We sell hand tools to joiners and cabinetmakers. They want a quick-release bar clamp that one hand can set while the other holds the work.

1. Volume: 20,000 a year.
2. Opening: from fully closed to at least 800 mm.
3. Reach: at least 80 mm in from the edge of the work.
4. Force: hold 1,200 N between the jaws, overnight, while glue sets.
5. Effort: reach that force with one hand, squeezing with no more than 350 N. The hand must not have to open wider than 100 mm.
6. Speed: the jaw slides freely up to the work. After that, each full squeeze closes it by at least 4 mm.
7. Release: the same hand frees it at full force, with a pull of no more than 80 N.
8. Spreading: the clamp must also push apart, from 300 mm to 1,000 mm over its outer faces. The change-over must need no tools.
9. Mass: no more than 1.8 kg.
10. Width: no more than 40 mm over everything, since clamps are set side by side on a panel.
11. Work surfaces: full force must not dent planed softwood.
12. Life: 5,000 clampings in a dusty, sometimes damp workshop, without lubrication.
13. Cost: no more than 14 euros to make, packed.

We are a mid-sized tool maker. We have die casting, injection moulding, presswork, machining, welding, heat treatment and surface finishing in-house or close by. Forgers, foundries, extruders, spring makers and fastener stockists supply us regularly.

## Design

The force acts well off the bar, so nearly everything here is bending. I design for 1,330 N, about a tenth over the brief. I open the jaws to 900 mm, so that an 800 mm panel still fits with a 40 mm block at each edge. The pad centres sit 79.5 mm above the bar's middle and their tips 105 mm, which gives 95.5 mm of reach above the bar.

**A bar that bends, and what that costs in squeezes**

The moment is 1,330 × 79.5 = 106 N·m. A 16 × 6 mm bar, cut down to the brief's own 1,200 N and 80 mm, would see 1,200 × 88 / 256 = 412 MPa with the work touching the pad tips. It would also bow 1.7 times as far as a 19 mm one. A 25 × 6 mm bar long enough for 800 mm weighs 1.27 kg. With about 0.55 kg for everything else, that breaks the mass limit.

I take 19 × 6 mm, 1,175 mm long and 1.04 kg. The worst section is the 5 mm stop-pin hole just outside the end jaw: 298 MPa in bending plus 16 in tension, against about 490 MPa yield for tempered C45. The bar still bows. At 800 mm and 1,200 N the pads part by at least 1,200 × 79.5² × 800 / (210,000 × 3,430) = 8 mm. That is why travel per squeeze matters.

**Holding anywhere on the bar**

A toothed bar and pawl would hold well. But at 100 mm opening the bar gives only about 2 mm at full force, so a 2 mm tooth could let much of the force go. I use friction plates, which hold at any point.

Each plate has a slot 19.2 mm high and leans until two edges bite the bar. It locks itself if the load acts further from the bar's middle than the spacing of the biting edges divided by twice the friction coefficient. At 4 mm thick, the edges are 4.9 mm apart along the bar. Loaded 24 mm off the middle, the plate locks from a coefficient of 0.10. A 6 mm plate would need 0.14, too near the 0.15 I expect of dry steel.

Each edge carries up to 1,330 × 24 / 4.9 = 6.5 kN when holding. So the plates are C45 hardened to 54 HRC, well above the bar. One drive plate and one brake plate serve the price.

Both plates are loaded on the pads' side. Pushing 24 mm below the bar's middle instead would add to the jaw's tipping moment and raise the drive force at 1,200 N from 1,460 to 1,790 N, with a guide friction of 0.2.

**Fitting two levers into one hand**

The trigger must push above the bar while the fingers pull below it. With its pin between the two, a squeeze would move the nose forward, away from the drive plate. I put the pin 45.5 mm above the bar's middle, inside the arm. The nose is then 21.5 mm below the pin and the fingers about 115 mm. The squeeze is (1,460 + 26 for the return spring) × 21.5 / 115 = 278 N.

A 13 degree swing moves the nose 4.8 mm. The drive plate rests on a stop at 1.6 degrees and bites at 2.6, which costs 0.55 mm and leaves about 4.2 mm of advance.

A release lever beside the trigger would need 20 + 10 mm for the levers, 7 for walls and 3.2 for screw heads. That is over 40 mm before any clearance. So the lever sits behind the trigger, inside the hollow grip, and the trigger's channel passes round it. A rib in the lever pushes the brake plate's tang upright. The drive spring bears on the lever's upper end and holds it clear of the tang, so it needs no spring of its own.

**An end jaw that changes ends**

Spreading needs the end jaw on the bar's tail. A screwed jaw would need a tool. Mine has a 5 mm dowel that drops into a notch in the bar, guided by an upright slot in the jaw, so force along the bar has no way to lift it. Pressing a ribbed tab lifts it through two arms. The two small springs give 19 N at full lift, and the tab needs 19 × 16.5 / 12.5 = 25 N. A second notch takes the jaw at the tail. Cross pins near both ends keep the sliding jaw on the bar meanwhile.

**Making 20,000 for 14 euros**

Cast metal jaws would be stiffer, but heavier, and would need trimming, machining and coating. PA6-GF30 gives guides, pin seats, ledges and screw bosses in one shot, and the volume pays for the moulds. Body, end jaw, jaw base, catch, trigger, release lever and arm plate are all moulded in it. This asks for draft, fairly even walls, coring in the thick corners and side cores for the bar's way.

The grip gets a thin TPE skin as a second shot. The pads are TPE too. They slide down a T-flange until a barb snaps into a groove, and their faces toe in by 1 degree to offset part of the bar's bow.

The bar is sawn from flat drawn 0.3 mm over its height, notched and drilled soft, then hardened, tempered and straightened. Its two edges are then ground to 19 mm, less 0.05 at most, and their corners rounded to 1 mm, since sharp ones would jam in the corners of the plates' slots. Then it is phosphated. With the 0.13 mm that a drawn flat may lack, the plates might bite only at 4.6 degrees; on the ground bar they bite by 3.7. The plates are blanked, broached and then hardened, with nothing afterwards to dull their edges. The cover is stamped aluminium, anodised. The trigger pin and the jaw base's pin are cold-headed, and the springs are coiled. Dowels, slotted spring pins and thread-forming screws are bought.

**Order of assembly**

The trigger goes up through the grip and its pin in from the side. The brake plate and release lever follow from below, then the release pin, drive plate and both springs. With the release held, the bar goes through everything. Cover, arm plate and stop pins close that end.

The end jaw then slides on, followed by dowel, springs, catch and catch pivot. The jaw base goes up over the foot, traps both dowels and is pinned. The pads go on last.

**Check against the brief**

The changes that I call for below are not in the model yet: it still has the 13 degree trigger swing and the thinner arm roots, and it lacks the release lever's added leverage and the room for it in the grip's back wall.

- Opening: met, 0 to 900 mm.
- Reach: met, 95.5 mm.
- Force: met for the bar, which sees about 370 MPa at 1,200 N even with the work at the pad tips. The moulded jaws and the trigger are to be tested. With the force at the pads' middle I estimate 60 to 85 MPa at the jaws' corners, and 80 to 100 MPa in the trigger at 350 N, against 100 or more for damp PA6-GF30. The jaw figures are for 1,330 N. At 1,200 N, work that touches only the pad tips still adds about half at the arms' roots, which may use up that margin: 85 MPa becomes 115. So the arms' roots must be thickened before the moulds are cut, and the trigger worked out for 5,000 clampings of several squeezes each. The plates' edges will bed in at the first full load and mark the bar, and the dowel will bed into the notch's lip.
- Overnight hold: to be tested. Left at full force for days, the jaws will creep. A night already costs some force, most at short openings, where the bar gives little. The loss has to be worked out from creep data for damp PA6-GF30; if it leaves under 1,200 N, the arms must be stiffer.
- Squeeze: not shown yet. The sum gives 278 N with the force at the pads' middle. Friction at pin and nose may bring it to about 310 N, and work that touches only the pad tips to about 340 N. With so little to spare, it is to be tested; above 350 N, the bar's guides must move further apart.
- Hand opening: met, 91 mm at the widest place, and still under 100 mm with the longer trigger swing below.
- Free slide: to be tested in dust. Closing needs no release, and the brake drags with less than its spring's 21 N.
- Travel per squeeze: **missed**. It is about 4.2 mm with a new plate on a full-height bar. With bar and slot at their limits the plate bites only at 3.7 degrees, which costs 1.2 mm of the nose's 4.8 and leaves 3.65 mm. Bedding-in takes more. Before the moulds are cut, the trigger must swing 15.5 degrees instead of 13, which opens the hand to about 98 mm. At full stroke it already beds in the grip, so its lower part must start further forward, and its neck, its channel round the release lever and the body's hollow have to be worked out anew. The nose then moves 21.5 × sin 15.5° = 5.7 mm, of which the lean takes 1.2 and leaves 4.5 mm at the limits; whether bedding-in takes more than the 0.5 mm to spare has to be measured.
- Release pull: **missed on a dry, rough bar**. I estimate 55 to 100 N at 1,200 N, to be tested. Before the moulds are cut, the release lever must get 1.3 times its leverage on the brake plate, for 100 / 1.3 = 77 N, which is so near the limit that it is to be tested too. The ground bar spares the lever some idle swing, and the rest of its room must come out of the grip's back wall, since the hand can hardly open further.
- Spreading: met, 229 to 1,165 mm, without tools. A 6 mm bar may bow sideways from about 600 N at the widest setting if the pads can tilt. The brief gives no spreading force, so I must ask the buyer; more than that needs a thicker bar.
- Mass: met, 1.60 kg.
- Width: met, 36.2 mm over pads and screw heads.
- Softwood: to be tested. The average is 1,200 N on about 1,300 mm², or 0.9 MPa, but the pad tips touch first, and at wide openings the bar's bow shifts the load to the pads' lower edges. The pressure there has to be worked out to choose the TPE's grade.
- Life: to be tested, starting with plate wear and rust. On a low bar the brake has little room to lean further before it meets the release lever. The plates also need a friction of up to 0.11 there to lock, so oil on the bar can make them slip. The phosphated bar therefore needs a dry rust protection, and the brake's lean after wear has to be worked out.
- Cost: not costed. Moulded jaws, single plates and bought pins serve it, but grinding the bar and rounding its corners add to it. The sum, with packing, is due before moulds are ordered.

The end jaw also rocks a little on the bar when unloaded. I accept that for a jaw that slides on and off by hand.

design.py (build123d, millimetres) builds the pieces and their assembly, and ends with product, the parts list, where each made piece names the folder of its shop programs. Its other words: bodies: what moves as one, the first standing still; joins: how the copies of a body hold; joints: a tree, each at 0 in the pose drawn; after: joints that move first; holds_by: the pair that keeps a setting, or hand, or load; stops: copies that meet at the end of a range; loops: pins that close a linkage; followers: pushed along until they touch; springs: their two ends; order: each copy with the way it comes from, and how far; show: about six seconds of the product at work; stands: false if it is held, hung or bolted down; comes_out: pulls right out; along: threaded on before the wire is fixed; in_place: wound, tied or threaded where it sits; carries: the load of its use; yearly: how many are made in a year; spec: the ratings, loads, sizes and flows of such a product; turn: leaves its place by turning.

FILE: design.py
"""One-handed bar clamp. Pieces lie in side view: x toward the bar's tail, y up from its middle, z toward the cover."""
from functools import cache
from math import acos, atan2, cos, degrees, hypot, radians, sin, tan

from build123d import *


CAPACITY, OPENING, EDGE, ARM_BLEND, END_BLEND = 900, 297.5, 1.2, 1, 1.5
RATED, FRICTION = 1330, 0.2  # newtons at the pads; nylon on steel
DRAFT, CORE_DRAFT, WALL, CORING_W, PLAY, TIGHT = 1, 0.6, 3.5, 3, 0.2, 0.04
BOX_W, ARM_W, TRIGGER_W, RELEASE_W, BASE_W, PAD_W = 32, 20, 20, 10, 30, 34  # widths across the bar
TRIGGER_SWING, RELEASE_SWING, CATCH_SWING = 13, 11.2, 13

# Bar
BAR_L, BAR_H, BAR_R, BAR_Z = 1175, 19, 1, 140
STOP_D, STOP_INSET, NOTCH_W, NOTCH_DEPTH, NOTCH_R, NOTCH_INSET = 5, 59, 6.5, 3, 2, 37
BAR_T, STOP_L, LOCK_X, LEAD_IN = 6, 16, 16, 2.5
STOP_XS, NOTCH_XS = (STOP_INSET, BAR_L - STOP_INSET), (LOCK_X, BAR_L - NOTCH_INSET)

# Pads, each on a T-flange. Their faces toe in, and come parallel under load.
PAD_T, PAD_H, PAD_Y, GROOVE, TOE_IN, END_SEAT_X, BODY_SEAT_X = 14.5, 51, 79.5, 3, 1, 63.5, -12
FLANGE_X, FLANGE_T, FLANGE_H, FLANGE_W = 6.5, 4.5, 41, 25
BARB = [(15, 0), (14.5, 0.7), (12, 0)]  # (y, depth) of the groove across the flange, into which the pad snaps
END_SEAT, BODY_SEAT = Pos(END_SEAT_X, PAD_Y), Pos(BODY_SEAT_X, PAD_Y) * Rot(0, 180, 0)
BODY_X = END_SEAT_X + 2 * PAD_T + OPENING - BODY_SEAT_X

# Body. Outlines run clockwise through corners (x, y, corner radius, radius of the next side: hollow if negative).
BOX_TOP, BOX_BOTTOM, BOX_REAR, BOX_R, BOX_EDGE, RIM, SCREW_PITCH = 29, -24, 102.5, 7.5, 1.8, 3, 90.5
HORN_X, INLAY_TOP, GRIP_BOW, GRIP_R, PLATE_BOW, PLATE_R = 93.5, -26.5, 260, 14, 107, 3.5
ABOVE, BELOW, BEHIND = 25, -150, 110  # open curves run out here, clear of grip and levers
BOX = [(0, BOX_BOTTOM, BOX_R), (0, BOX_TOP, BOX_R), (BOX_REAR, BOX_TOP, BOX_R, 60), (BOX_REAR, BOX_BOTTOM, BOX_R)]
GRIP = [(HORN_X, BOX_BOTTOM, 1), (HORN_X, -32.5, 6), (88, -38, 2), (88, -124, 5), (78.5, -139.5, 2.5), (64, -128, 6, GRIP_BOW),
        (41, BOX_BOTTOM, 17)]
GRIP_BACK = [(BEHIND, 0), (BEHIND, -33.5), (66.5, -38.5, 17), (90.5, -109, 100), (77.5, BELOW)]
INLAY = [(49.5, INLAY_TOP, 7), (BEHIND, INLAY_TOP), (100, BELOW), (68, -125.5, 8, GRIP_BOW)]
ARM = [(BODY_SEAT_X, 58.5, 1.5), (BODY_SEAT_X, 96.5, 1.5, 143), (94, 23.5, 1.5), (5.5, 23.5, 1.5, -32)]
ARM_WINDOWS = [[(0, 90, 0.6, 124), (57.5, 60.5, 1), (45.5, 51.5, 1, -130)],
               [(48, 47, 1), (61.5, 57, 2, PLATE_BOW), (85.5, 30, 1), (56, 30, 1.5, -PLATE_BOW)]]
ARM_PLATE = [(-9.5, 90, PLATE_R, PLATE_BOW), (51.5, 29.5, PLATE_R), (10.5, 29.5, PLATE_R, -37), (-9.5, 61, PLATE_R)]
ARM_SCREWS = [(-6, 84.5), (45.5, 33), (14, 33), (-6, 63)]
COVER_SCREWS = [(x, y) for x in (BOX_R, BOX_R + SCREW_PITCH) for y in (BOX_BOTTOM + BOX_R, BOX_TOP - BOX_R)]
COVER_SCREW, ARM_SCREW = (3.9, 13, 7.4, 3.2), (2.2, 9.5, 4.2, 1.8)  # diameter, length, head diameter, head height

# Plates, which bite the bar when they lean. The drive plate rests just short of its bite
PLATE_T, DRIVE_W, BRAKE_W, TANG_W, REST_LEAN, FREE_LEAN = 4, 24, 20, 8, 1.6, 1.5
SLOT_H, SLOT_W, SLOT_R = BAR_H + 0.2, BAR_T + 0.4, BAR_R + PLAY  # the slot's height +0.05, the ground bar's -0.05
# Both are loaded on the pads' side of the bar, which takes a third of the jaw's moment off the guides
LOAD_Y, NOSE_X, LEDGE_X, REST_Y, PUSHER_Y = 24, 42, 63.4, -8, -52
DRIVE_SIDE = [(DRIVE_W / 2, LOAD_Y + 1.3, 3), (DRIVE_W / 2, -14.5, 6)]
BRAKE_SIDE = [(BRAKE_W / 2, LOAD_Y + 1.3, 2), (BRAKE_W / 2, -13, 4), (4.5, -19, 5), (TANG_W / 2, PUSHER_Y - 4, 2)]
BITE = degrees(acos(BAR_H / hypot(SLOT_H, PLATE_T)) - atan2(PLATE_T, SLOT_H))
REST_X = NOSE_X - (LOAD_Y - REST_Y) * tan(radians(REST_LEAN))

# Inside the body
COVER_T, ARM_PLATE_T, HEAD_SINK, SKIN, HOLLOW_R, BOSS_H, PILOT = 1.2, 2.5, 1.5, 2, 8.5, 1.2, 0.85
COVER_Z, ARM_PLATE_Z = BOX_W / 2 - COVER_T, ARM_W / 2 - ARM_PLATE_T
FRONT_X, FORK_STOP_X, REAR_X, FLOOR_Y, ROOF_Y, LEDGE_R = 11.3, 60.4, 93.5, BOX_BOTTOM + RIM, BOX_TOP - RIM, 15
WALL_LEAN = COVER_Z * tan(radians(CORE_DRAFT))
REST = [(37.5, -16.5, 1), (37.5, REST_Y - 4, 2), *[(REST_X - 0.3, REST_Y + dy, 2) for dy in (-1, 1)], (39, REST_Y + 5, 3)]
LEDGE = [(58, ROOF_Y, 1), (FORK_STOP_X, 16, 3), (FORK_STOP_X, 12, 0.6), (61.8, 12, 0.6),
         (LEDGE_X - 0.2, LOAD_Y - 1.5, 0, -LEDGE_R), (LEDGE_X, ROOF_Y, 0.5)]
PIN_LUG = [(58, FLOOR_Y, 1.5), (58, -13.5, 3), (48.3, -13.5, 2), (48.3, -16.5, 0.8)]
ROOM = [*REST, (40, ROOF_Y, 1.5), *LEDGE, (REAR_X, ROOF_Y, 1.5), (REAR_X, FLOOR_Y, 1.5), *PIN_LUG]
GUIDE_ROOMS = [(((x, y), length, height, 1.5), floor) for x, length in ((6, 5.5), (100.5, 7))  # all stop a wall short of the bar
               for y, height, floor in ((1, 28, BAR_T / 2 + RIM), (15.3, 4.4, WALL / 2))]
ARM_HOLLOW = [(-9, 65.5, 1.5), (-9, 82, 1.5), (-3.5, 82, 2.5), (-3.5, 87, 1, PLATE_BOW), (34.5, 58.3, 0.5), (16.5, 58.3, 3),
              (13.5, 36.5, 1), (10.3, 36.5, 1, -38), (-4.5, 58, 1), (-3.5, 65.5, 2.5)]
ARM_CORINGS = [((-8.5, 89.5), (-1, 90.5)), ((50, 31), (52, 31)), ((47, 38), (45, 48.5))]  # slots from the far side
CORE_BACK = [(70.5, 0), (70.5, -57, 20), (84, -105, 100), (78, BELOW)]
HORN_RIB = ((77, -32), 22, 2.5, 1)
NECK_ROOM = [(FRONT_X + 0.5, 27, 1), (15.9, 27.5, 1), (20.3, 59), (34.3, 59), (42, 48, 5), (43.2, 31.3, 2), (47.9, 29.7, 1)]
HOLLOW = [(FRONT_X - 1.5, BELOW), *NECK_ROOM, (48.4, -12.5), (67, -12.5), (67.5, -57.5, 23), (76.5, -88, 77), (77.5, BELOW)]
BODY_CORINGS = [(6, -BOX_W / 2, 0.8, [(6, -16.5), (6.5, 22.5), (100.2, -16.6), (99, 22.5)]),  # diameter, mouth, floor, places
                (CORING_W, -BOX_W / 2, ARM_PLATE_Z - 1.5, [(9.6, 30.5), (60, 59.5)]), (2, COVER_Z, 9, [(9.8, 25)])]

# Levers
TRIGGER = [(46, -53, 2, -206), (8.5, -129, 7), (-5, -141, 3), (-12, -134, 2), (-12, FLOOR_Y, 2)]
TRIGGER_FRONT, TRIGGER_R = [(-6, BELOW, 0, 163), (22.5, -38.5, 15), (-10, ABOVE)], 8.5
RELEASE = [(58.4, -114, 3), (55.5, -125, 1.5), (35.5, -116.5, 8), (37.5, -70, 100)]

# The trigger's neck reaches up into the arm and turns on one pin there
TRIGGER_PIN, TRIGGER_PIN_D, TRIGGER_PIN_L, TRIGGER_PIN_EDGE, EYE_R, NOSE_R, BOSS_D = (32, 45.5), 8, 17, 0.3, 9.2, 18, 15
CHANNEL_W, FORK_W, NECK_W, SHOULDER_ROOM = 11.5, 8, 9.5, Pos(0, 1.2) * Rot(0, 0, 3.2)
SHOULDER = [(2 * BELOW, BOX_W / 2, 0), (18.3, BOX_W / 2, 0), (25.8, NECK_W / 2, 5), (PAD_Y, NECK_W / 2 - 0.6, 0)]  # (y, z)
TRIGGER_HEAD = [(FRONT_X, FLOOR_Y, 1), (12.7, 18, 20), (16.5, 26, 10), (24.7, 54.7, EYE_R), (42.2, 54.7, EYE_R), (39.3, 29.5, 4),
                (NOSE_X, 26.3, 1, NOSE_R), (39.2, 15.9, 5), (28.2, -16.3, 7), (41, -34.5, 10)]
TRIGGER_CHANNEL = [(-2, BELOW, 0, 159), (26.5, -38.5, 19), (20, -26), (34, -21.5), (BEHIND, FLOOR_Y + 1), (BEHIND, BELOW)]
TRIGGER_FORK = [(24, -32), (16, -18, 3), (16, -10.5, 1), (5, -10.3), (5, 14), (16, 14.2, 1), (16.5, 19, 1),
                (BEHIND, 20), (BEHIND, -33)]
NECK_POCKET = [(17.3, 22, 1), (22, 27, 5), (24.9, 43.2, 0.6, -7.5), (37.8, 40.3, 0.7), (35, 28, 5), (38.3, 22.3, 1.5)]
RUN_OUT = [(BEHIND, ABOVE), (BEHIND, BELOW)]

# The release lever turns on a pin of its own. The drive spring bears on its fork, and holds that on a stop
RELEASE_PIN, RELEASE_PIN_D, RELEASE_PIN_L, FORK_X, FORK_LEAN = (53, -18.5), 4, 28, 56.8, 4.8
RELEASE_HEAD = [(44.7, -44, 20), (49, -20, 1), (57, -20, 1), (55.2, PUSHER_Y, 6), (50, -71, 20)]
RELEASE_FORK = [(48.7, -22.8, 4.2), (48.7, -14, 4),
                *[(FORK_X + y * tan(radians(FORK_LEAN)), y, radius) for y, radius in ((-14, 1.5), (14.5, 0.5))],
                (FORK_STOP_X - 0.15, 14.5, 0.5), (59.2, -14, 5), (57, -22.8, 4)]
RELEASE_ROOMS = [(WALL, [(38.5, -130, 0, 400), (40.7, -71, 60), (45, PUSHER_Y - 2, 1), (BEHIND, PUSHER_Y - 1), (BEHIND, BELOW)]),
                 (WALL, [(46.3, PUSHER_Y + 2, 1), (51, -26, 1), (BEHIND, -25), (BEHIND, PUSHER_Y + 1)]),
                 (BAR_T + PLAY, [(50, -11.3), (50, 10.5), (BEHIND, 11.5), (BEHIND, -12.3)])]

# End jaw, the base round its foot, and the catch's tab between the base's horns
BASE_TOP, BASE_BOTTOM, BASE_TAIL, BASE_FACE, TAB_T, RIB_XS, RIB_D = 28, -24, -18, 53, 4, (-15, -13, -11), 1.2
BASE_PIN, RING_D, RING_GROOVE, PIN_HEAD_D, WINDOW_R, WINDOW_BOW = (43.5, 19), 15.5, 0.5, 6.5, 3, 106
END_ARM = [(-8, 19.5, 30, 114), (END_SEAT_X, 97.5, 1.5), (END_SEAT_X, 57.5, 1.5, -34), (52, 31, 3), (54, 27.5, 3), (54, 21, 1.5)]
END_WINDOWS = [[(42, 81, WINDOW_R, WINDOW_BOW), (60, 90.5, WINDOW_R), (60, 63.5, WINDOW_R), (53.5, 58.5, WINDOW_R)],
               [(18.5, 60, WINDOW_R, WINDOW_BOW), (36.5, 77, WINDOW_R), (52, 52.5, WINDOW_R), (47.5, 44, WINDOW_R)],
               [(2, 30, WINDOW_R, WINDOW_BOW), (13.5, 54, WINDOW_R, 150), (44.5, 40, WINDOW_R), (44.5, 30, WINDOW_R)]]
BASE = [(BASE_TAIL, BASE_TOP, 2), (BASE_FACE, BASE_TOP, 9), (BASE_FACE, BASE_BOTTOM, 2.5), (10, BASE_BOTTOM, 10, 55),
        (-11, 13.5, 10), (BASE_TAIL, 18.5, 2)]
TAB = [(BASE_TAIL + 0.5, BASE_TOP - TAB_T, 1.5), (BASE_TAIL + 0.5, BASE_TOP, 1.5), (-7, BASE_TOP, 2)]

# Inside the base. Pressing the tab lifts the lock pin in an upright slot, so that no load along the bar can
PIN_D, BASE_PIN_L, DOWEL_L, PIN_HEAD_H, PIN_EDGE, KNURL_L = 5, 29.5, 24, 1.5, 0.5, 3
CATCH_PIVOT, LOCK_Y, LOCK_LIFT, SPRING_TOP = (-0.5, 16.5), BAR_H / 2 - NOTCH_DEPTH + PIN_D / 2, 3.6, 26
FOOT_SINK, FOOT_WEB, BLADE_W, BLADE_Z, BELL_XS, BELL_DRAFT = 1.4, 4.4, 2, 5, (11.5, 27.5), 1.7
CATCH = [*TAB, (20, 22, 2), (20, 3, 2), (8, 3, 4), (-5, 12.5, 4), (-7, BASE_TOP - TAB_T, 1)]
CATCH_GAP = [(-8.5, 0), (-8.5, 30), (25, 31), (25, -1)]
FOOT = [(49.8, 17.5, 3), (49.4, -20.8, 2), (41.5, -20.8, 1.5), (41.4, -14.5, 1.5), (6, -14, 2, 80)]  # a deep rib under the mouth
FOOT_RECESS = [(-10, BASE_TOP, 1), (37, BASE_TOP, 2), (37, 13.5, 1), (44.5, 13.5, 0.5), (44.5, -15, 0.5), (-10, -17, 1)]
FOOT_POCKETS = [[(-2.5, 22.5, 1), (-1.5, 26.5, 1), (9.5, 26.5, 1.5), (9.5, 13.3, 1.5), (5, 13.3, 1.5), (5, 22.5, 4)],
                [(22.5, 12.5, 2), (22.5, 26.5, 2), (45, 26.5, 1), (45, 24, 1), (38.5, 24, 4), (38.5, 14.5, 4), (45, 14.5, 0.8),
                 (45, 12.5, 0.8)], [(43.8, -17, 1.4), (43.8, -13, 1.4), (46.8, -13, 1.4), (46.8, -17, 1.4)]]
END_CORINGS = [((-0.5, 29.5), (0.5, 31.5)), ((16, 58.5), (22, 54.5)), ((38.5, 79.5), (41, 76)), ((59.5, 91.5), (61, 92.5)),
               ((54.5, 54.5), (59, 58.5)), ((48.3, 43), (48.3, 30)), ((48.3, 30), (50, 23.5))]  # thick nodes, from the far side
BASE_ROOM = [(-9.5, 32), (56, 32), (56, 22), (50.3, 17.3), (49.5, -21.5, 1.5), (41.4, -21.5, 1), (41.3, -16.5, 1),
             (38.5, -16.5, 1), (38.3, -21, 1), (11, -21, 8, 52), (-8.5, 15, 20)]
CATCH_ROOM = [(-20, 32), (23.3, 32), (22.8, 2, 2), (-3, 2, 2), (-8, 19), (-20, 19)]

# Springs (wire, outside diameter, active coils, free length, fitted length)
# A spring between leaning seats is drawn square, as long as its shortest side
COIL_D, BRAKE_X = 24, LEDGE_X + WALL_LEAN + BRAKE_W / 2 * tan(radians(CORE_DRAFT))
DRIVE_SEATS = (NOSE_X + PLATE_T - LOAD_Y * tan(radians(REST_LEAN)),
               FORK_X - COIL_D / 2 * tan(radians(FORK_LEAN - REST_LEAN)))
BRAKE_SEATS = (BRAKE_X + PLATE_T - (LOAD_Y - COIL_D / 2) * tan(radians(BITE)), REAR_X - 2 * WALL_LEAN)
CATCH_SEAT = LOCK_Y + PIN_D / 2
DRIVE_SPRING = (1.2, COIL_D, 1.5, 28, DRIVE_SEATS[1] - DRIVE_SEATS[0])
BRAKE_SPRING = (1.8, COIL_D, 5, 37, BRAKE_SEATS[1] - BRAKE_SEATS[0])
CATCH_SPRING = (0.6, 6, 8, 20, SPRING_TOP - CATCH_SEAT)

# A stroke, and the push that it needs at the rated load. The rounded nose is taken as a point
NOSE_TRAVEL = (TRIGGER_PIN[1] - LOAD_Y) * sin(radians(TRIGGER_SWING))
LOST_TRAVEL = (LOAD_Y - REST_Y) * tan(radians(BITE - REST_LEAN))
ADVANCE, GUIDE_SPAN = NOSE_TRAVEL - LOST_TRAVEL, REAR_X
DRIVE_FORCE = RATED * (GUIDE_SPAN + 2 * FRICTION * PAD_Y) / (GUIDE_SPAN + 2 * FRICTION * LOAD_Y)


def turned(centre, angle):
    return Pos(centre) * Rot(0, 0, angle) * Pos(centre).inverse()


def leaning(x, angle):
    """The place of a plate on the bar, whose face passes x where it is loaded."""
    middle = x + PLATE_T / 2 - LOAD_Y * tan(radians(angle))
    return Pos(middle, 0) * Rot(0, 0, -angle) * Rot(0, 90, 0) * Pos(0, 0, -PLATE_T / 2)


def outline(corners, inset=0):
    """A face of lines and arcs with rounded corners."""
    corners = [(*corner, 0, 0)[:4] for corner in corners]
    with BuildSketch() as sketch:
        with BuildLine():
            for (x, y, _, bow), to in zip(corners, corners[1:] + corners[:1]):
                RadiusArc((x, y), to[:2], bow) if bow else Line((x, y), to[:2])
        make_face()
        for x, y, radius, _ in corners:
            if radius:
                fillet(sketch.vertices().sort_by_distance((x, y, 0))[0], radius)
        if inset:
            offset(amount=-inset)
    return sketch.face()


def oblong(centre, length, height, radius=0):
    x, y = centre
    return outline([(x + i * length / 2, y + j * height / 2, radius) for i, j in ((1, 1), (1, -1), (-1, -1), (-1, 1))])


def disc(centre, diameter):
    return Pos(centre) * Face(Wire.make_circle(diameter / 2))


def slot(start, end, width):
    with BuildSketch() as sketch:
        SlotCenterPoint((Vector(start) + end) / 2, end, width)
    return sketch.face()


def prism(face, start, end, taper=CORE_DRAFT, plane=Plane.XY):
    """The face extruded from one level to another, narrowing on its way."""
    base = plane.offset(start)
    with BuildPart() as part:
        extrude(base * face, end - start, dir=plane.z_dir)
        if taper:
            draft(part.faces() - part.faces().filter_by(plane), base, taper if end > start else -taper)
    return part.part


def slab(face, width, edge=EDGE, near=None, lean=(0, 0), taper=DRAFT):
    """The face drafted both ways from the parting plane. Its rim is rounded, or only the run of it `near` a corner.
    `lean` tilts the sides about x and y, as draft for a side core."""
    spare = 2 * any(lean)
    with BuildPart() as half:
        add(prism(face, 0, width / 2 + spare, taper))
        rim = half.faces().sort_by(Axis.Z)[-1].edges()
        if edge:
            fillet(rim.sort_by_distance((*near[:2], width / 2))[0] if near else rim, edge)
    with BuildPart() as whole:
        add(Rot(*lean, 0) * Pos(0, 0, -spare) * half.part)
        split(bisect_by=Plane.XY)
        mirror(about=Plane.XY)
    return whole.part


def pockets(face, width, depth=None, taper=DRAFT):
    """A drafted pocket in each side; without a depth they meet and make a window."""
    return [prism(face, side * width / 2, side * (width / 2 - depth) if depth else 0, taper) for side in (1, -1)]


def bar_slot(start, end, taper=CORE_DRAFT):
    """The bar's guide, which widens toward its mouth."""
    return prism(oblong((0, 0), BAR_H + 1.5 * PLAY, BAR_T + 1.5 * PLAY, BAR_R), start, end, -taper, Plane.YZ)


def flange(longer=0, wider=0, lean=(0, 0)):
    """The T that a pad slides down; it tapers upward."""
    top, bottom, taper = FLANGE_H / 2 + wider, -FLANGE_H / 2 - longer, tan(radians(CORE_DRAFT))
    face = [(FLANGE_X + FLANGE_T / 2 - y * taper - depth, y) for y, depth in ((top, 0), *BARB, (bottom, 0))]
    side = outline(face + [(FLANGE_X - FLANGE_T / 2 + y * taper, y) for y in (bottom, top)])
    neck = oblong((FLANGE_X / 2 - 1, -2 - longer / 2), FLANGE_X, FLANGE_H - 6 + longer + wider)
    with BuildPart() as part:
        add([slab(side, FLANGE_W + wider, 0, lean=lean), slab(neck, FLANGE_T + wider, 0, lean=lean)])
    return part.part


def jaw_arm(corners, windows, blend, seat):
    with BuildPart() as arm:
        add(slab(outline(corners), ARM_W))
        for window in windows:
            add(pockets(outline(window), ARM_W), mode=Mode.SUBTRACT)
        fillet([edge for side in arm.faces().filter_by(Plane.XY) for edge in side.inner_wires().edges()], blend)
        add(seat * flange())
    return arm.part

@cache
def hull():
    """Box and grip as the hand feels them, and the zone of the soft skin."""
    with BuildPart() as rounding:
        extrude(outline([(50, BOX_BOTTOM), (105, BOX_BOTTOM), (105, -145), (50, -145)]), BOX_W, both=True)
        add(slab(outline([*GRIP_BACK, (0, BELOW), (0, 0)]), BOX_W, GRIP_R, GRIP_BACK[-2]), mode=Mode.SUBTRACT)
    with BuildPart() as whole:
        add(slab(outline(BOX + GRIP), BOX_W, BOX_EDGE))
        add(rounding.part, mode=Mode.SUBTRACT)
    with BuildPart() as skin:
        add(pockets(outline(INLAY), BOX_W + SKIN))
        core = slab(outline([*CORE_BACK, (0, BELOW), (0, 0)]), BOX_W - 2 * SKIN, GRIP_R - SKIN, CORE_BACK[-2])
        add([core, slab(oblong(*HORN_RIB), BOX_W / 2, 0)], mode=Mode.SUBTRACT)
    return whole.part, skin.part


def shoulders(play=0):
    """The trigger narrows to its neck."""
    return prism(outline(SHOULDER + [(y, -z, r) for y, z, r in reversed(SHOULDER)], -play), -BEHIND, BEHIND, 0, Plane.YZ)


@cache
def grip_core():
    with BuildPart() as core:
        add(slab(outline(HOLLOW), TRIGGER_W + 4 * PLAY, HOLLOW_R, HOLLOW[-2], (-CORE_DRAFT, 0)))
        add(SHOULDER_ROOM * shoulders(PLAY), mode=Mode.INTERSECT)
    return core.part

def body_cores():
    """Both bar guides, the levers' hollow in the grip, and the blind seats of the levers' pins."""
    seats = [prism(disc(at, d + PLAY / 2), COVER_Z, -length / 2 - PLAY, 0)
             for at, d, length in ((TRIGGER_PIN, TRIGGER_PIN_D, TRIGGER_PIN_L), (RELEASE_PIN, RELEASE_PIN_D, RELEASE_PIN_L))]
    return [bar_slot(FRONT_X + 1, -1), bar_slot(REAR_X - 1, BEHIND), grip_core(), *seats]


def make_body():
    whole, skin = hull()
    with BuildPart() as body:
        add(whole)
        add(skin, mode=Mode.SUBTRACT)
        add(jaw_arm(ARM, ARM_WINDOWS, ARM_BLEND, BODY_SEAT))
        add(prism(outline(BOX, RIM - PLAY), BOX_W / 2, COVER_Z), mode=Mode.SUBTRACT)
        add(prism(outline(ARM_PLATE, -PLAY), ARM_W / 2, ARM_PLATE_Z), mode=Mode.SUBTRACT)
        # The trigger pin's boss, rooms under both covers, ways for bar and levers, coring and screw holes
        add(prism(disc(TRIGGER_PIN, BOSS_D), ARM_PLATE_Z, ARM_PLATE_Z + BOSS_H))
        add(prism(outline(ARM_HOLLOW), ARM_PLATE_Z, WALL - ARM_W / 2), mode=Mode.SUBTRACT)
        add(prism(outline(ROOM), COVER_Z, WALL - BOX_W / 2), mode=Mode.SUBTRACT)
        for room, floor in GUIDE_ROOMS:
            add(pockets(oblong(*room), BOX_W, BOX_W / 2 - floor), mode=Mode.SUBTRACT)
        add(body_cores(), mode=Mode.SUBTRACT)
        add([prism(slot(*ends, CORING_W), -ARM_W / 2, ARM_PLATE_Z - 2) for ends in ARM_CORINGS], mode=Mode.SUBTRACT)
        add([prism(disc(at, d), *levels) for d, *levels, places in BODY_CORINGS for at in places], mode=Mode.SUBTRACT)
        pilots = [prism(disc(at, PILOT * COVER_SCREW[0]), COVER_Z, COVER_Z - COVER_SCREW[1]) for at in COVER_SCREWS]
        pilots += [prism(disc(at, PILOT * ARM_SCREW[0]), ARM_PLATE_Z, WALL - ARM_W / 2) for at in ARM_SCREWS]
        add(pilots, mode=Mode.SUBTRACT)
    return body.part


def make_grip_inlay():
    whole, skin = hull()
    with BuildPart() as inlay:
        add(whole)
        add(skin, mode=Mode.INTERSECT)
    return inlay.part


def make_cover():
    with BuildPart() as cover:
        extrude(outline(BOX, RIM), COVER_T)
        with Locations(COVER_SCREWS):
            Hole(COVER_SCREW[0] / 2 + 1.5 * PLAY)
    return cover.part


def make_arm_plate():
    with BuildPart() as plate:
        add(prism(outline(ARM_PLATE), 0, ARM_PLATE_T, DRAFT))
        with Locations([(*at, ARM_PLATE_T) for at in ARM_SCREWS]):
            CounterBoreHole(ARM_SCREW[0] / 2 + PLAY, ARM_SCREW[2] / 2 + PLAY, HEAD_SINK)
        add(prism(disc(TRIGGER_PIN, BOSS_D + 1), 0, BOSS_H + PLAY / 2), mode=Mode.SUBTRACT)  # traps the trigger pin
    return plate.part


def trigger_core():
    """The channel that passes round the release lever, and the fork for the bar."""
    with BuildPart() as core:
        add(slab(outline(TRIGGER_CHANNEL), CHANNEL_W, 4, TRIGGER_CHANNEL[1], (0, -CORE_DRAFT)))
        add(slab(outline(TRIGGER_FORK), FORK_W, 0, lean=(0, -CORE_DRAFT)))
    return core.part


def make_trigger():
    """Its back has little draft, so that the nose bears on the drive plate across its width."""
    with BuildPart() as rounding:
        extrude(outline([(-20, BELOW), (-20, 0), (40, 0), (40, BELOW)]), TRIGGER_W, both=True)
        add(slab(outline(TRIGGER_FRONT + RUN_OUT), TRIGGER_W, TRIGGER_R, TRIGGER_FRONT[1]), mode=Mode.SUBTRACT)
    with BuildPart() as trigger:
        add(slab(outline(TRIGGER + TRIGGER_HEAD), TRIGGER_W, taper=CORE_DRAFT))
        add(rounding.part, mode=Mode.SUBTRACT)
        # Neck, channel, eye, and the faces that bed in the grip at full stroke
        add(shoulders(), mode=Mode.INTERSECT)
        add([trigger_core(), *pockets(outline(NECK_POCKET), TRIGGER_W, (TRIGGER_W - WALL) / 2)], mode=Mode.SUBTRACT)
        add(pockets(disc(TRIGGER_PIN, TRIGGER_PIN_D + 1.5 * PLAY), NECK_W, taper=CORE_DRAFT), mode=Mode.SUBTRACT)
        add(turned(TRIGGER_PIN, -TRIGGER_SWING) * grip_core(), mode=Mode.INTERSECT)
    return trigger.part


def release_cores():
    """A channel on each side of the rib that pushes the brake's tang, and the bar's way through the fork."""
    return [slab(outline(room), width, 0, lean=(0, -CORE_DRAFT)) for width, room in RELEASE_ROOMS]


def make_release_lever():
    with BuildPart() as lever:
        add(slab(outline(RELEASE + RELEASE_HEAD), RELEASE_W))
        # Hub and fork, coring and the pin's hole
        add(slab(outline(RELEASE_FORK), TRIGGER_W, 0, taper=CORE_DRAFT))
        add(release_cores(), mode=Mode.SUBTRACT)
        add(pockets(disc(RELEASE_PIN, RELEASE_PIN_D + 2 * PLAY), TRIGGER_W, taper=CORE_DRAFT), mode=Mode.SUBTRACT)
    return lever.part


def end_jaw_cores():
    """Both halves of the bar's socket, which meet at the lock pin. Each mouth flares, so that the loaded bar lies flat in it."""
    return [bar_slot(LOCK_X, end) + bar_slot(bell, end, BELL_DRAFT) for bell, end in zip(BELL_XS, (BASE_TAIL, BASE_FACE))]


def make_end_jaw():
    spring_room = oblong((LOCK_X, (SPRING_TOP + LOCK_Y + 2) / 2), CATCH_SPRING[1] + 4 * PLAY, SPRING_TOP - LOCK_Y - 2, 0.5)
    with BuildPart() as jaw:
        add(jaw_arm(END_ARM + FOOT, END_WINDOWS, END_BLEND, END_SEAT))
        # Coring, the socket, the springs' pockets, the lock pin's slot and two pin holes
        add(pockets(outline(FOOT_RECESS), ARM_W, FOOT_SINK), mode=Mode.SUBTRACT)
        for pocket in *map(outline, FOOT_POCKETS), spring_room:
            add(pockets(pocket, ARM_W, (ARM_W - FOOT_WEB) / 2, CORE_DRAFT), mode=Mode.SUBTRACT)
        add([prism(slot(*ends, BLADE_W), -ARM_W / 2, BLADE_Z) for ends in END_CORINGS], mode=Mode.SUBTRACT)
        add(end_jaw_cores(), mode=Mode.SUBTRACT)
        lock_slot = slot((LOCK_X, LOCK_Y - PLAY), (LOCK_X, LOCK_Y + LOCK_LIFT - PLAY / 2), PIN_D + 2 * PLAY)
        for hole in lock_slot, disc(CATCH_PIVOT, PIN_D + 1.5 * PLAY), disc(BASE_PIN, PIN_D + 1.5 * PLAY):
            add(pockets(hole, ARM_W, taper=CORE_DRAFT), mode=Mode.SUBTRACT)
    return jaw.part


def base_cores():
    """From behind, the way in for the bar's tail when spreading; from above, the rooms for foot and catch, and the bar's slot."""
    back = prism(oblong((0, 0), BAR_H + 2.5, STOP_L + 2, 2), BASE_TAIL - 2, 5, plane=Plane.YZ)
    mouth = outline([(48, 32), (56, 32), (55.5, -11.5), (48.5, -10.5)])
    with BuildPart() as room:
        for face, width in (outline(BASE_ROOM), ARM_W + 3 * PLAY), (outline(CATCH_ROOM), DOWEL_L + 2 * PLAY), (mouth, BAR_T + 1):
            add(slab(face, width, 0, lean=(CORE_DRAFT, 0)))
    return [back, room.part]


def make_jaw_base():
    with BuildPart() as base:
        add(slab(outline(BASE), BASE_W))
        with Locations((*BASE_PIN, BASE_W / 2), (*BASE_PIN, -BASE_W / 2)):
            Torus(RING_D / 2, RING_GROOVE, mode=Mode.SUBTRACT)
        add(base_cores(), mode=Mode.SUBTRACT)
        with Locations((*BASE_PIN, BASE_W / 2)):
            CounterBoreHole((PIN_D - TIGHT) / 2, PIN_HEAD_D / 2 + 2 * PLAY, PIN_HEAD_H)
    return base.part


def catch_core():
    return slab(outline(CATCH_GAP), ARM_W - 2 * FOOT_SINK + 2 * PLAY, 0, lean=(0, -CORE_DRAFT))


def make_catch():
    """A ribbed tab on two arms, which straddle the foot and fork the ends of the lock pin."""
    with BuildPart() as catch:
        add(slab(outline(CATCH), DOWEL_L - PLAY, PIN_EDGE))
        add([slab(disc((x, BASE_TOP), RIB_D), ARM_W - 4, 0) for x in RIB_XS])
        # Gap, pivot holes and forks
        add(catch_core(), mode=Mode.SUBTRACT)
        for hole in disc(CATCH_PIVOT, PIN_D + PLAY), slot((LOCK_X - 2, LOCK_Y), (LOCK_X + 8, LOCK_Y), PIN_D + PLAY):
            add(pockets(hole, DOWEL_L, taper=CORE_DRAFT), mode=Mode.SUBTRACT)
    return catch.part


def pad_core():
    return flange(PAD_H - FLANGE_H, 3 * PLAY, (-CORE_DRAFT, 0))


def make_pad():
    with BuildPart() as pad:
        add(prism(oblong((0, 0), PAD_H, PAD_W, 2), 0, PAD_T + 1, DRAFT, Plane.YZ))
        split(bisect_by=Plane(turned((PAD_T, PAD_H / 2), -TOE_IN) * Plane.YZ.offset(PAD_T).location), keep=Keep.BOTTOM)
        fillet(pad.faces().sort_by(Axis.X)[-1].edges(), EDGE)
        with BuildSketch(), Locations((PAD_T, 0)):
            RegularPolygon(GROOVE, 4)
        extrude(amount=PAD_W, both=True, mode=Mode.SUBTRACT)
        add(pad_core(), mode=Mode.SUBTRACT)  # the channel and its barb
    return pad.part


def make_bar():
    with BuildPart() as bar:
        with BuildSketch(Plane.YZ):
            RectangleRounded(BAR_H, BAR_T, BAR_R)
        extrude(amount=BAR_L)
        with BuildSketch():
            with Locations([(x, 0) for x in STOP_XS]):
                Circle(STOP_D / 2)  # for ISO 8752 spring pins
            with Locations([(x, BAR_H / 2) for x in NOTCH_XS]):
                RectangleRounded(NOTCH_W, 2 * NOTCH_DEPTH, NOTCH_R)
            with Locations((0, BAR_H / 2)):
                RegularPolygon(LEAD_IN, 4)  # lifts the lock pin
        extrude(amount=BAR_T, both=True, mode=Mode.SUBTRACT)
    return bar.part


def slotted_plate(side):
    with BuildPart() as plate:
        with BuildSketch():
            add(outline(side + [(-x, y, radius) for x, y, radius in reversed(side)]))
            RectangleRounded(SLOT_W, SLOT_H, SLOT_R, mode=Mode.SUBTRACT)
        extrude(amount=PLATE_T)
    return plate.part


def make_drive_plate():
    return slotted_plate(DRIVE_SIDE)


def make_brake_plate():
    return slotted_plate(BRAKE_SIDE)


def make_base_pin():
    with BuildPart() as pin:
        extrude(disc((0, 0), PIN_HEAD_D), -PIN_HEAD_H)
        extrude(disc((0, 0), PIN_D), -BASE_PIN_L)  # a raised knurl under the head grips the base
        chamfer([pin.edges().sort_by(Axis.Z)[k] for k in (0, -1)], PIN_EDGE)
    return pin.part


def make_spring(wire, outer, coils, free, fitted):
    with BuildPart() as spring:
        extrude(disc((0, 0), outer), fitted)
        Hole(outer / 2 - wire)
    return spring.part


def make_dowel(d, length):
    with BuildPart() as pin:
        Cylinder(d / 2, length, align=(Align.CENTER, Align.CENTER, Align.MIN))
        chamfer(pin.edges().filter_by(GeomType.CIRCLE), d / 10)
    return pin.part


def make_trigger_pin():
    with BuildPart() as pin:
        Cylinder(TRIGGER_PIN_D / 2, TRIGGER_PIN_L)
        chamfer(pin.edges().filter_by(GeomType.CIRCLE), TRIGGER_PIN_EDGE)
    return pin.part


def make_stop_pin():
    with BuildPart() as pin:
        Cylinder((STOP_D + TIGHT) / 2, STOP_L)  # as its hole squeezes it; the free spring pin is 0.5 larger
        chamfer(pin.edges().filter_by(GeomType.CIRCLE), STOP_D / 10)
        Hole(0.3 * STOP_D)
        with Locations((0, STOP_D / 2)):
            Box(STOP_D / 10, STOP_D, STOP_L, mode=Mode.SUBTRACT)
    return pin.part


def make_screw(d, length, head_d, head_h):
    with BuildPart() as screw:
        extrude(disc((0, 0), head_d), head_h)
        fillet(screw.edges().sort_by(Axis.Z)[-1], 0.4 * head_h)
        extrude(disc((0, 0), d), -length)
        chamfer(screw.edges().sort_by(Axis.Z)[0], 0.4 * d)
        with Locations([Pos(0, 0, head_h) * Rot(0, 0, turn) for turn in (0, 90)]):
            Box(head_d / 2, d / 4, head_h, mode=Mode.SUBTRACT)
    return screw.part


ON_BAR = Pos(0, 0, BAR_Z) * Rot(90, 0, 0)

IN_BODY, RESTING, COCKED = ON_BAR * Pos(BODY_X, 0), leaning(NOSE_X, REST_LEAN), leaning(BRAKE_X, BITE)
SPRING_ZS = [side * (ARM_W / 2 - FOOT_SINK - CATCH_SPRING[1] / 2 - PLAY) for side in (1, -1)]


def on_bar(x, y=0, z=0):
    return [x, -z, BAR_Z + y]


def in_body(x, y=0):
    return on_bar(BODY_X + x, y)


def downward(lean):
    return [-sin(radians(lean)), 0, -cos(radians(lean))]

if __name__ == "__main__":
    pad, dowel, stop_pin, catch_spring = make_pad(), make_dowel(PIN_D, DOWEL_L), make_stop_pin(), make_spring(*CATCH_SPRING)
    cover_screw, arm_screw = make_screw(*COVER_SCREW), make_screw(*ARM_SCREW)
    assembly = Compound(children=[
        ON_BAR * make_bar(),  # Bar-1
        *[ON_BAR * Pos(x, 0) * stop_pin for x in STOP_XS],  # Stop pin
        IN_BODY * make_body(),  # Body-1
        IN_BODY * make_grip_inlay(),  # Grip inlay-1
        IN_BODY * Pos(0, 0, COVER_Z) * make_cover(),  # Cover-1
        *[IN_BODY * Pos(*at, BOX_W / 2) * cover_screw for at in COVER_SCREWS],  # Cover screw
        IN_BODY * Pos(0, 0, ARM_PLATE_Z) * make_arm_plate(),  # Arm plate-1
        *[IN_BODY * Pos(*at, ARM_W / 2 - HEAD_SINK) * arm_screw for at in ARM_SCREWS],  # Arm screw
        IN_BODY * make_trigger(),  # Trigger-1
        IN_BODY * Pos(TRIGGER_PIN) * make_trigger_pin(),  # Trigger pin-1
        IN_BODY * RESTING * make_drive_plate(),  # Drive plate-1
        IN_BODY * RESTING * Pos(0, 0.4, PLATE_T) * make_spring(*DRIVE_SPRING),  # Drive spring-1
        IN_BODY * COCKED * make_brake_plate(),  # Brake plate-1
        IN_BODY * Pos(BRAKE_SEATS[0], 0) * Rot(0, 90, 0) * make_spring(*BRAKE_SPRING),  # Brake spring-1
        IN_BODY * make_release_lever(),  # Release lever-1
        IN_BODY * Pos(*RELEASE_PIN, -RELEASE_PIN_L / 2) * make_dowel(RELEASE_PIN_D, RELEASE_PIN_L),  # Release pin-1
        ON_BAR * make_end_jaw(),  # End jaw-1
        ON_BAR * make_jaw_base(),  # Jaw base-1
        ON_BAR * Pos(*BASE_PIN, BASE_W / 2) * make_base_pin(),  # Base pin-1
        ON_BAR * make_catch(),  # Catch-1
        ON_BAR * Pos(*CATCH_PIVOT, -DOWEL_L / 2) * dowel,  # Catch pivot-1
        ON_BAR * Pos(LOCK_X, LOCK_Y, -DOWEL_L / 2) * dowel,  # Lock pin-1
        *[ON_BAR * Pos(LOCK_X, SPRING_TOP, z) * Rot(90, 0, 0) * catch_spring for z in SPRING_ZS],  # Catch spring
        ON_BAR * END_SEAT * pad,  # Pad-1
        IN_BODY * BODY_SEAT * pad,  # Pad-2
    ])

ORANGE = {"material": "PA6-GF30", "finish": "#f8761a plastic"}
BLACK = {"material": "PA6-GF30", "finish": "#242528 plastic"}
SOFT = {"material": "TPE", "finish": "#242528 plastic"}
STEEL = {"material": "steel C45", "finish": "blackened steel"}
HEADED = {"material": "bolt steel 23MnB4", "finish": "blackened steel"}
WIRE = {"material": "spring steel", "finish": "blackened steel"}
DOWEL = {"bought": f"hardened dowel pin ISO 8734 {PIN_D} x {DOWEL_L}", "material": "bearing steel 100Cr6",
         "finish": "steel", "grams": 3.7}
FORWARD, TAILWARD, NEAR, FAR, UP, DOWN = [-1, 0, 0], [1, 0, 0], [0, -1, 0], [0, 1, 0], [0, 0, 1], [0, 0, -1]
STOP_PINS, CATCH_SPRINGS = ["Stop pin-1", "Stop pin-2"], ["Catch spring-1", "Catch spring-2"]
SCREWS = [f"{kind} screw-{k}" for kind in ("Cover", "Arm") for k in range(1, 5)]
product = {
    "name": "Quick-release bar clamp",
    "yearly": 20000,
    "pieces": {
        "Bar": {"folder": "bar", **STEEL},
        "Body": {"folder": "body", **ORANGE},
        "Grip inlay": {"folder": "grip_inlay", **SOFT},
        "Cover": {"folder": "cover", "material": "aluminium 5052-H32", "finish": "aluminium"},
        "Arm plate": {"folder": "arm_plate", **BLACK},
        "Trigger": {"folder": "trigger", **BLACK},
        "Trigger pin": {"folder": "trigger_pin", **HEADED},
        "Release lever": {"folder": "release_lever", **BLACK},
        "Drive plate": {"folder": "drive_plate", **STEEL},
        "Brake plate": {"folder": "brake_plate", **STEEL},
        "Drive spring": {"folder": "drive_spring", **WIRE},
        "Brake spring": {"folder": "brake_spring", **WIRE},
        "End jaw": {"folder": "end_jaw", **ORANGE},
        "Jaw base": {"folder": "jaw_base", **BLACK},
        "Base pin": {"folder": "base_pin", **HEADED},
        "Catch": {"folder": "catch", **BLACK},
        "Catch spring": {"folder": "catch_spring", **WIRE},
        "Pad": {"folder": "pad", **SOFT},
        "Catch pivot": DOWEL,
        "Lock pin": DOWEL,
        "Release pin": {"bought": f"ISO2338 {RELEASE_PIN_D}x{RELEASE_PIN_L}"},
        "Stop pin": {"bought": f"slotted spring pin ISO 8752 {STOP_D} x {STOP_L}", **WIRE, "grams": 1.5},
        "Cover screw": {"bought": "TAPPING {}x{}".format(*COVER_SCREW), "finish": "blackened steel"},
        "Arm screw": {"bought": "TAPPING {}x{}".format(*ARM_SCREW), "finish": "blackened steel"},
    },
    # Each spring spans two bodies, and the trapped pins are free to turn in their seats
    "bodies": {
        "bar": ["Bar-1", *STOP_PINS],
        "slider": ["Body-1", "Grip inlay-1", "Cover-1", "Arm plate-1", *SCREWS, "Trigger pin-1", "Release pin-1",
                   "Brake spring-1", "Pad-2"],
        "trigger": ["Trigger-1"],
        "drive": ["Drive plate-1", "Drive spring-1"],
        "release": ["Release lever-1"],
        "brake": ["Brake plate-1"],
        "end jaw": ["End jaw-1", "Jaw base-1", "Base pin-1", "Catch pivot-1", *CATCH_SPRINGS, "Pad-1"],
        "catch": ["Catch-1"],
        "lock": ["Lock pin-1"],
    },
    "joins": [
        ["Grip inlay-1", "Body-1", "overmould"],
        ["Pad-1", "End jaw-1", "snap"],
        ["Pad-2", "Body-1", "snap"],
        ["Base pin-1", "Jaw base-1", "press"],
        *[[pin, "Bar-1", "press"] for pin in STOP_PINS],
    ],
    "joints": [
        # Only opening needs the release: the brake lets the jaw close, pushed by hand or pumped
        {"name": "jaw", "type": "slide", "on": "bar", "moves": "slider", "at": in_body(0), "axis": TAILWARD,
         "range": [-OPENING, CAPACITY - OPENING], "after": {"release": RELEASE_SWING}, "holds_by": ["Brake plate-1", "Bar-1"]},
        {"name": "trigger", "type": "hinge", "on": "slider", "moves": "trigger", "at": in_body(*TRIGGER_PIN), "axis": NEAR,
         "range": [0, TRIGGER_SWING]},
        # The plate tilts and bites, draws the bar along by ADVANCE, then slides back and lets go on its stop
        {"name": "drive", "type": "turn-slide", "on": "slider", "moves": "drive", "at": in_body(REST_X + PLATE_T / 2, REST_Y),
         "axis": TAILWARD, "about": FAR, "range": {"slide": [0, NOSE_TRAVEL], "turn": [0, BITE - REST_LEAN]}},
        {"name": "release", "type": "hinge", "on": "slider", "moves": "release", "at": in_body(*RELEASE_PIN), "axis": NEAR,
         "range": [0, RELEASE_SWING]},
        # No pin here: the brake plate hangs on the bar and rocks on the body's ledge
        {"name": "brake", "type": "hinge", "on": "slider", "moves": "brake", "at": in_body(BRAKE_X, LOAD_Y), "axis": NEAR,
         "range": [0, BITE - FREE_LEAN]},
        # Once off the head, the end jaw also latches in the tail's notch, for spreading
        {"name": "end jaw", "type": "slide", "on": "bar", "moves": "end jaw", "at": on_bar(0), "axis": FORWARD,
         "range": [0, STOP_INSET], "after": {"catch": CATCH_SWING}, "comes_out": True, "holds_by": ["Lock pin-1", "Bar-1"]},
        {"name": "catch", "type": "hinge", "on": "end jaw", "moves": "catch", "at": on_bar(*CATCH_PIVOT), "axis": NEAR,
         "range": [0, CATCH_SWING]},
        {"name": "lock", "type": "slide", "on": "end jaw", "moves": "lock", "at": on_bar(LOCK_X, LOCK_Y), "axis": UP,
         "range": [0, LOCK_LIFT]},
    ],
    "stops": [
        {"joint": "jaw", "at": -OPENING, "between": ["Pad-2", "Pad-1"]},
        {"joint": "jaw", "at": CAPACITY - OPENING, "between": ["Body-1", "Stop pin-2"]},
        *[{"joint": "trigger", "at": at, "between": ["Trigger-1", "Body-1"]} for at in (0, TRIGGER_SWING)],
        {"joint": "drive.slide", "at": 0, "between": ["Drive plate-1", "Body-1"]},
        {"joint": "drive.turn", "at": BITE - REST_LEAN, "between": ["Drive plate-1", "Bar-1"]},
        *[{"joint": "release", "at": at, "between": ["Release lever-1", "Body-1"]} for at in (0, RELEASE_SWING)],
        {"joint": "brake", "at": 0, "between": ["Brake plate-1", "Bar-1"]},
        {"joint": "lock", "at": 0, "between": ["Lock pin-1", "Bar-1"]},
        {"joint": "lock", "at": LOCK_LIFT, "between": ["Lock pin-1", "End jaw-1"]},
    ],
    "followers": [
        {"joint": "drive.slide", "between": ["Drive plate-1", "Trigger-1"], "toward": -1},
        {"joint": "brake", "between": ["Brake plate-1", "Release lever-1"], "toward": -1},
    ],
    "loops": [{"type": "slot", "between": ["catch", "lock"], "at": on_bar(LOCK_X, LOCK_Y), "axis": NEAR, "along": TAILWARD}],
    "springs": [
        {"copy": "Drive spring-1", "from": ["drive", in_body(DRIVE_SEATS[0])], "to": ["release", in_body(FORK_X)]},
        {"copy": "Brake spring-1", "from": ["brake", in_body(BRAKE_SEATS[0])], "to": ["slider", in_body(BRAKE_SEATS[1])]},
        *[{"copy": copy, "from": ["end jaw", on_bar(LOCK_X, SPRING_TOP, z)], "to": ["lock", on_bar(LOCK_X, CATCH_SEAT, z)]}
          for copy, z in zip(CATCH_SPRINGS, SPRING_ZS)],
    ],
    "order": [
        {"put": ["Body-1"]},
        {"put": ["Grip inlay-1"], "in_place": "poured"},  # injected over the body in a second mould
        {"put": ["Trigger-1"], "from": DOWN, "travel": 200},
        {"put": ["Trigger pin-1"], "from": NEAR, "travel": BOX_W},
        {"put": ["Brake plate-1"], "from": downward(BITE + 8), "travel": 175,
         "turn": {"at": in_body(BRAKE_X, 13), "axis": FAR, "angle": 8}},
        {"put": ["Release lever-1"], "from": downward(REST_LEAN), "travel": 165},
        {"put": ["Release pin-1", "Drive plate-1"], "from": NEAR, "travel": BOX_W},
        {"put": ["Drive spring-1", "Brake spring-1"], "from": NEAR, "travel": BOX_W},
        {"put": ["Bar-1"], "from": TAILWARD, "travel": BODY_X + BEHIND},  # with the release held in
        {"put": ["Cover-1", "Arm plate-1"], "from": NEAR, "travel": BOX_W},
        {"put": SCREWS, "from": NEAR, "travel": BOX_W},
        {"put": STOP_PINS, "from": NEAR, "travel": BOX_W},
        {"put": ["End jaw-1"], "from": FORWARD, "travel": 80},
        {"put": ["Lock pin-1"], "from": NEAR, "travel": BASE_W},
        *[{"put": [copy], "from": side, "travel": BASE_W} for copy, side in zip(CATCH_SPRINGS, (NEAR, FAR))],
        {"put": ["Catch-1"], "from": FORWARD, "travel": BASE_W},
        {"put": ["Catch pivot-1"], "from": NEAR, "travel": BASE_W},
        {"put": ["Jaw base-1"], "from": DOWN, "travel": 55},
        {"put": ["Base pin-1"], "from": NEAR, "travel": BASE_W},
        {"put": ["Pad-1", "Pad-2"], "from": UP, "travel": PAD_H},
    ],
    "show": [
        {"move": {"release": RELEASE_SWING}, "seconds": 0.4},
        {"move": {"jaw": 200}, "seconds": 0.8},
        {"move": {"jaw": 3 * ADVANCE - OPENING}, "seconds": 1.4},
        {"move": {"release": 0}, "seconds": 0.3},
        *[step for strokes_left in (2, 1, 0) for step in (
            {"move": {"trigger": TRIGGER_SWING * LOST_TRAVEL / NOSE_TRAVEL, "drive.turn": BITE - REST_LEAN}, "seconds": 0.2},
            {"move": {"trigger": TRIGGER_SWING, "jaw": strokes_left * ADVANCE - OPENING}, "seconds": 0.5},
            {"move": {"trigger": 0, "drive.turn": 0}, "seconds": 0.4})],
    ],
    "stands": False,
    "carries": [{"on": ["Pad-1"], "newtons": RATED, "way": FORWARD}, {"on": ["Pad-2"], "newtons": RATED, "way": TAILWARD}],
    "spec": {
        "size": [1200, None, 245],
        "grams": 1600,
        # At the drive plate, which also overcomes the guides' friction; the jaw itself gains ADVANCE
        "work": [{"drive": "trigger", "by": "hand", "out": "drive.slide", "travel": NOSE_TRAVEL, "newtons": DRIVE_FORCE}],
        "loads": [{"joint": "trigger", "newtons": 350}, {"joint": "release", "newtons": 100}],
    },
}
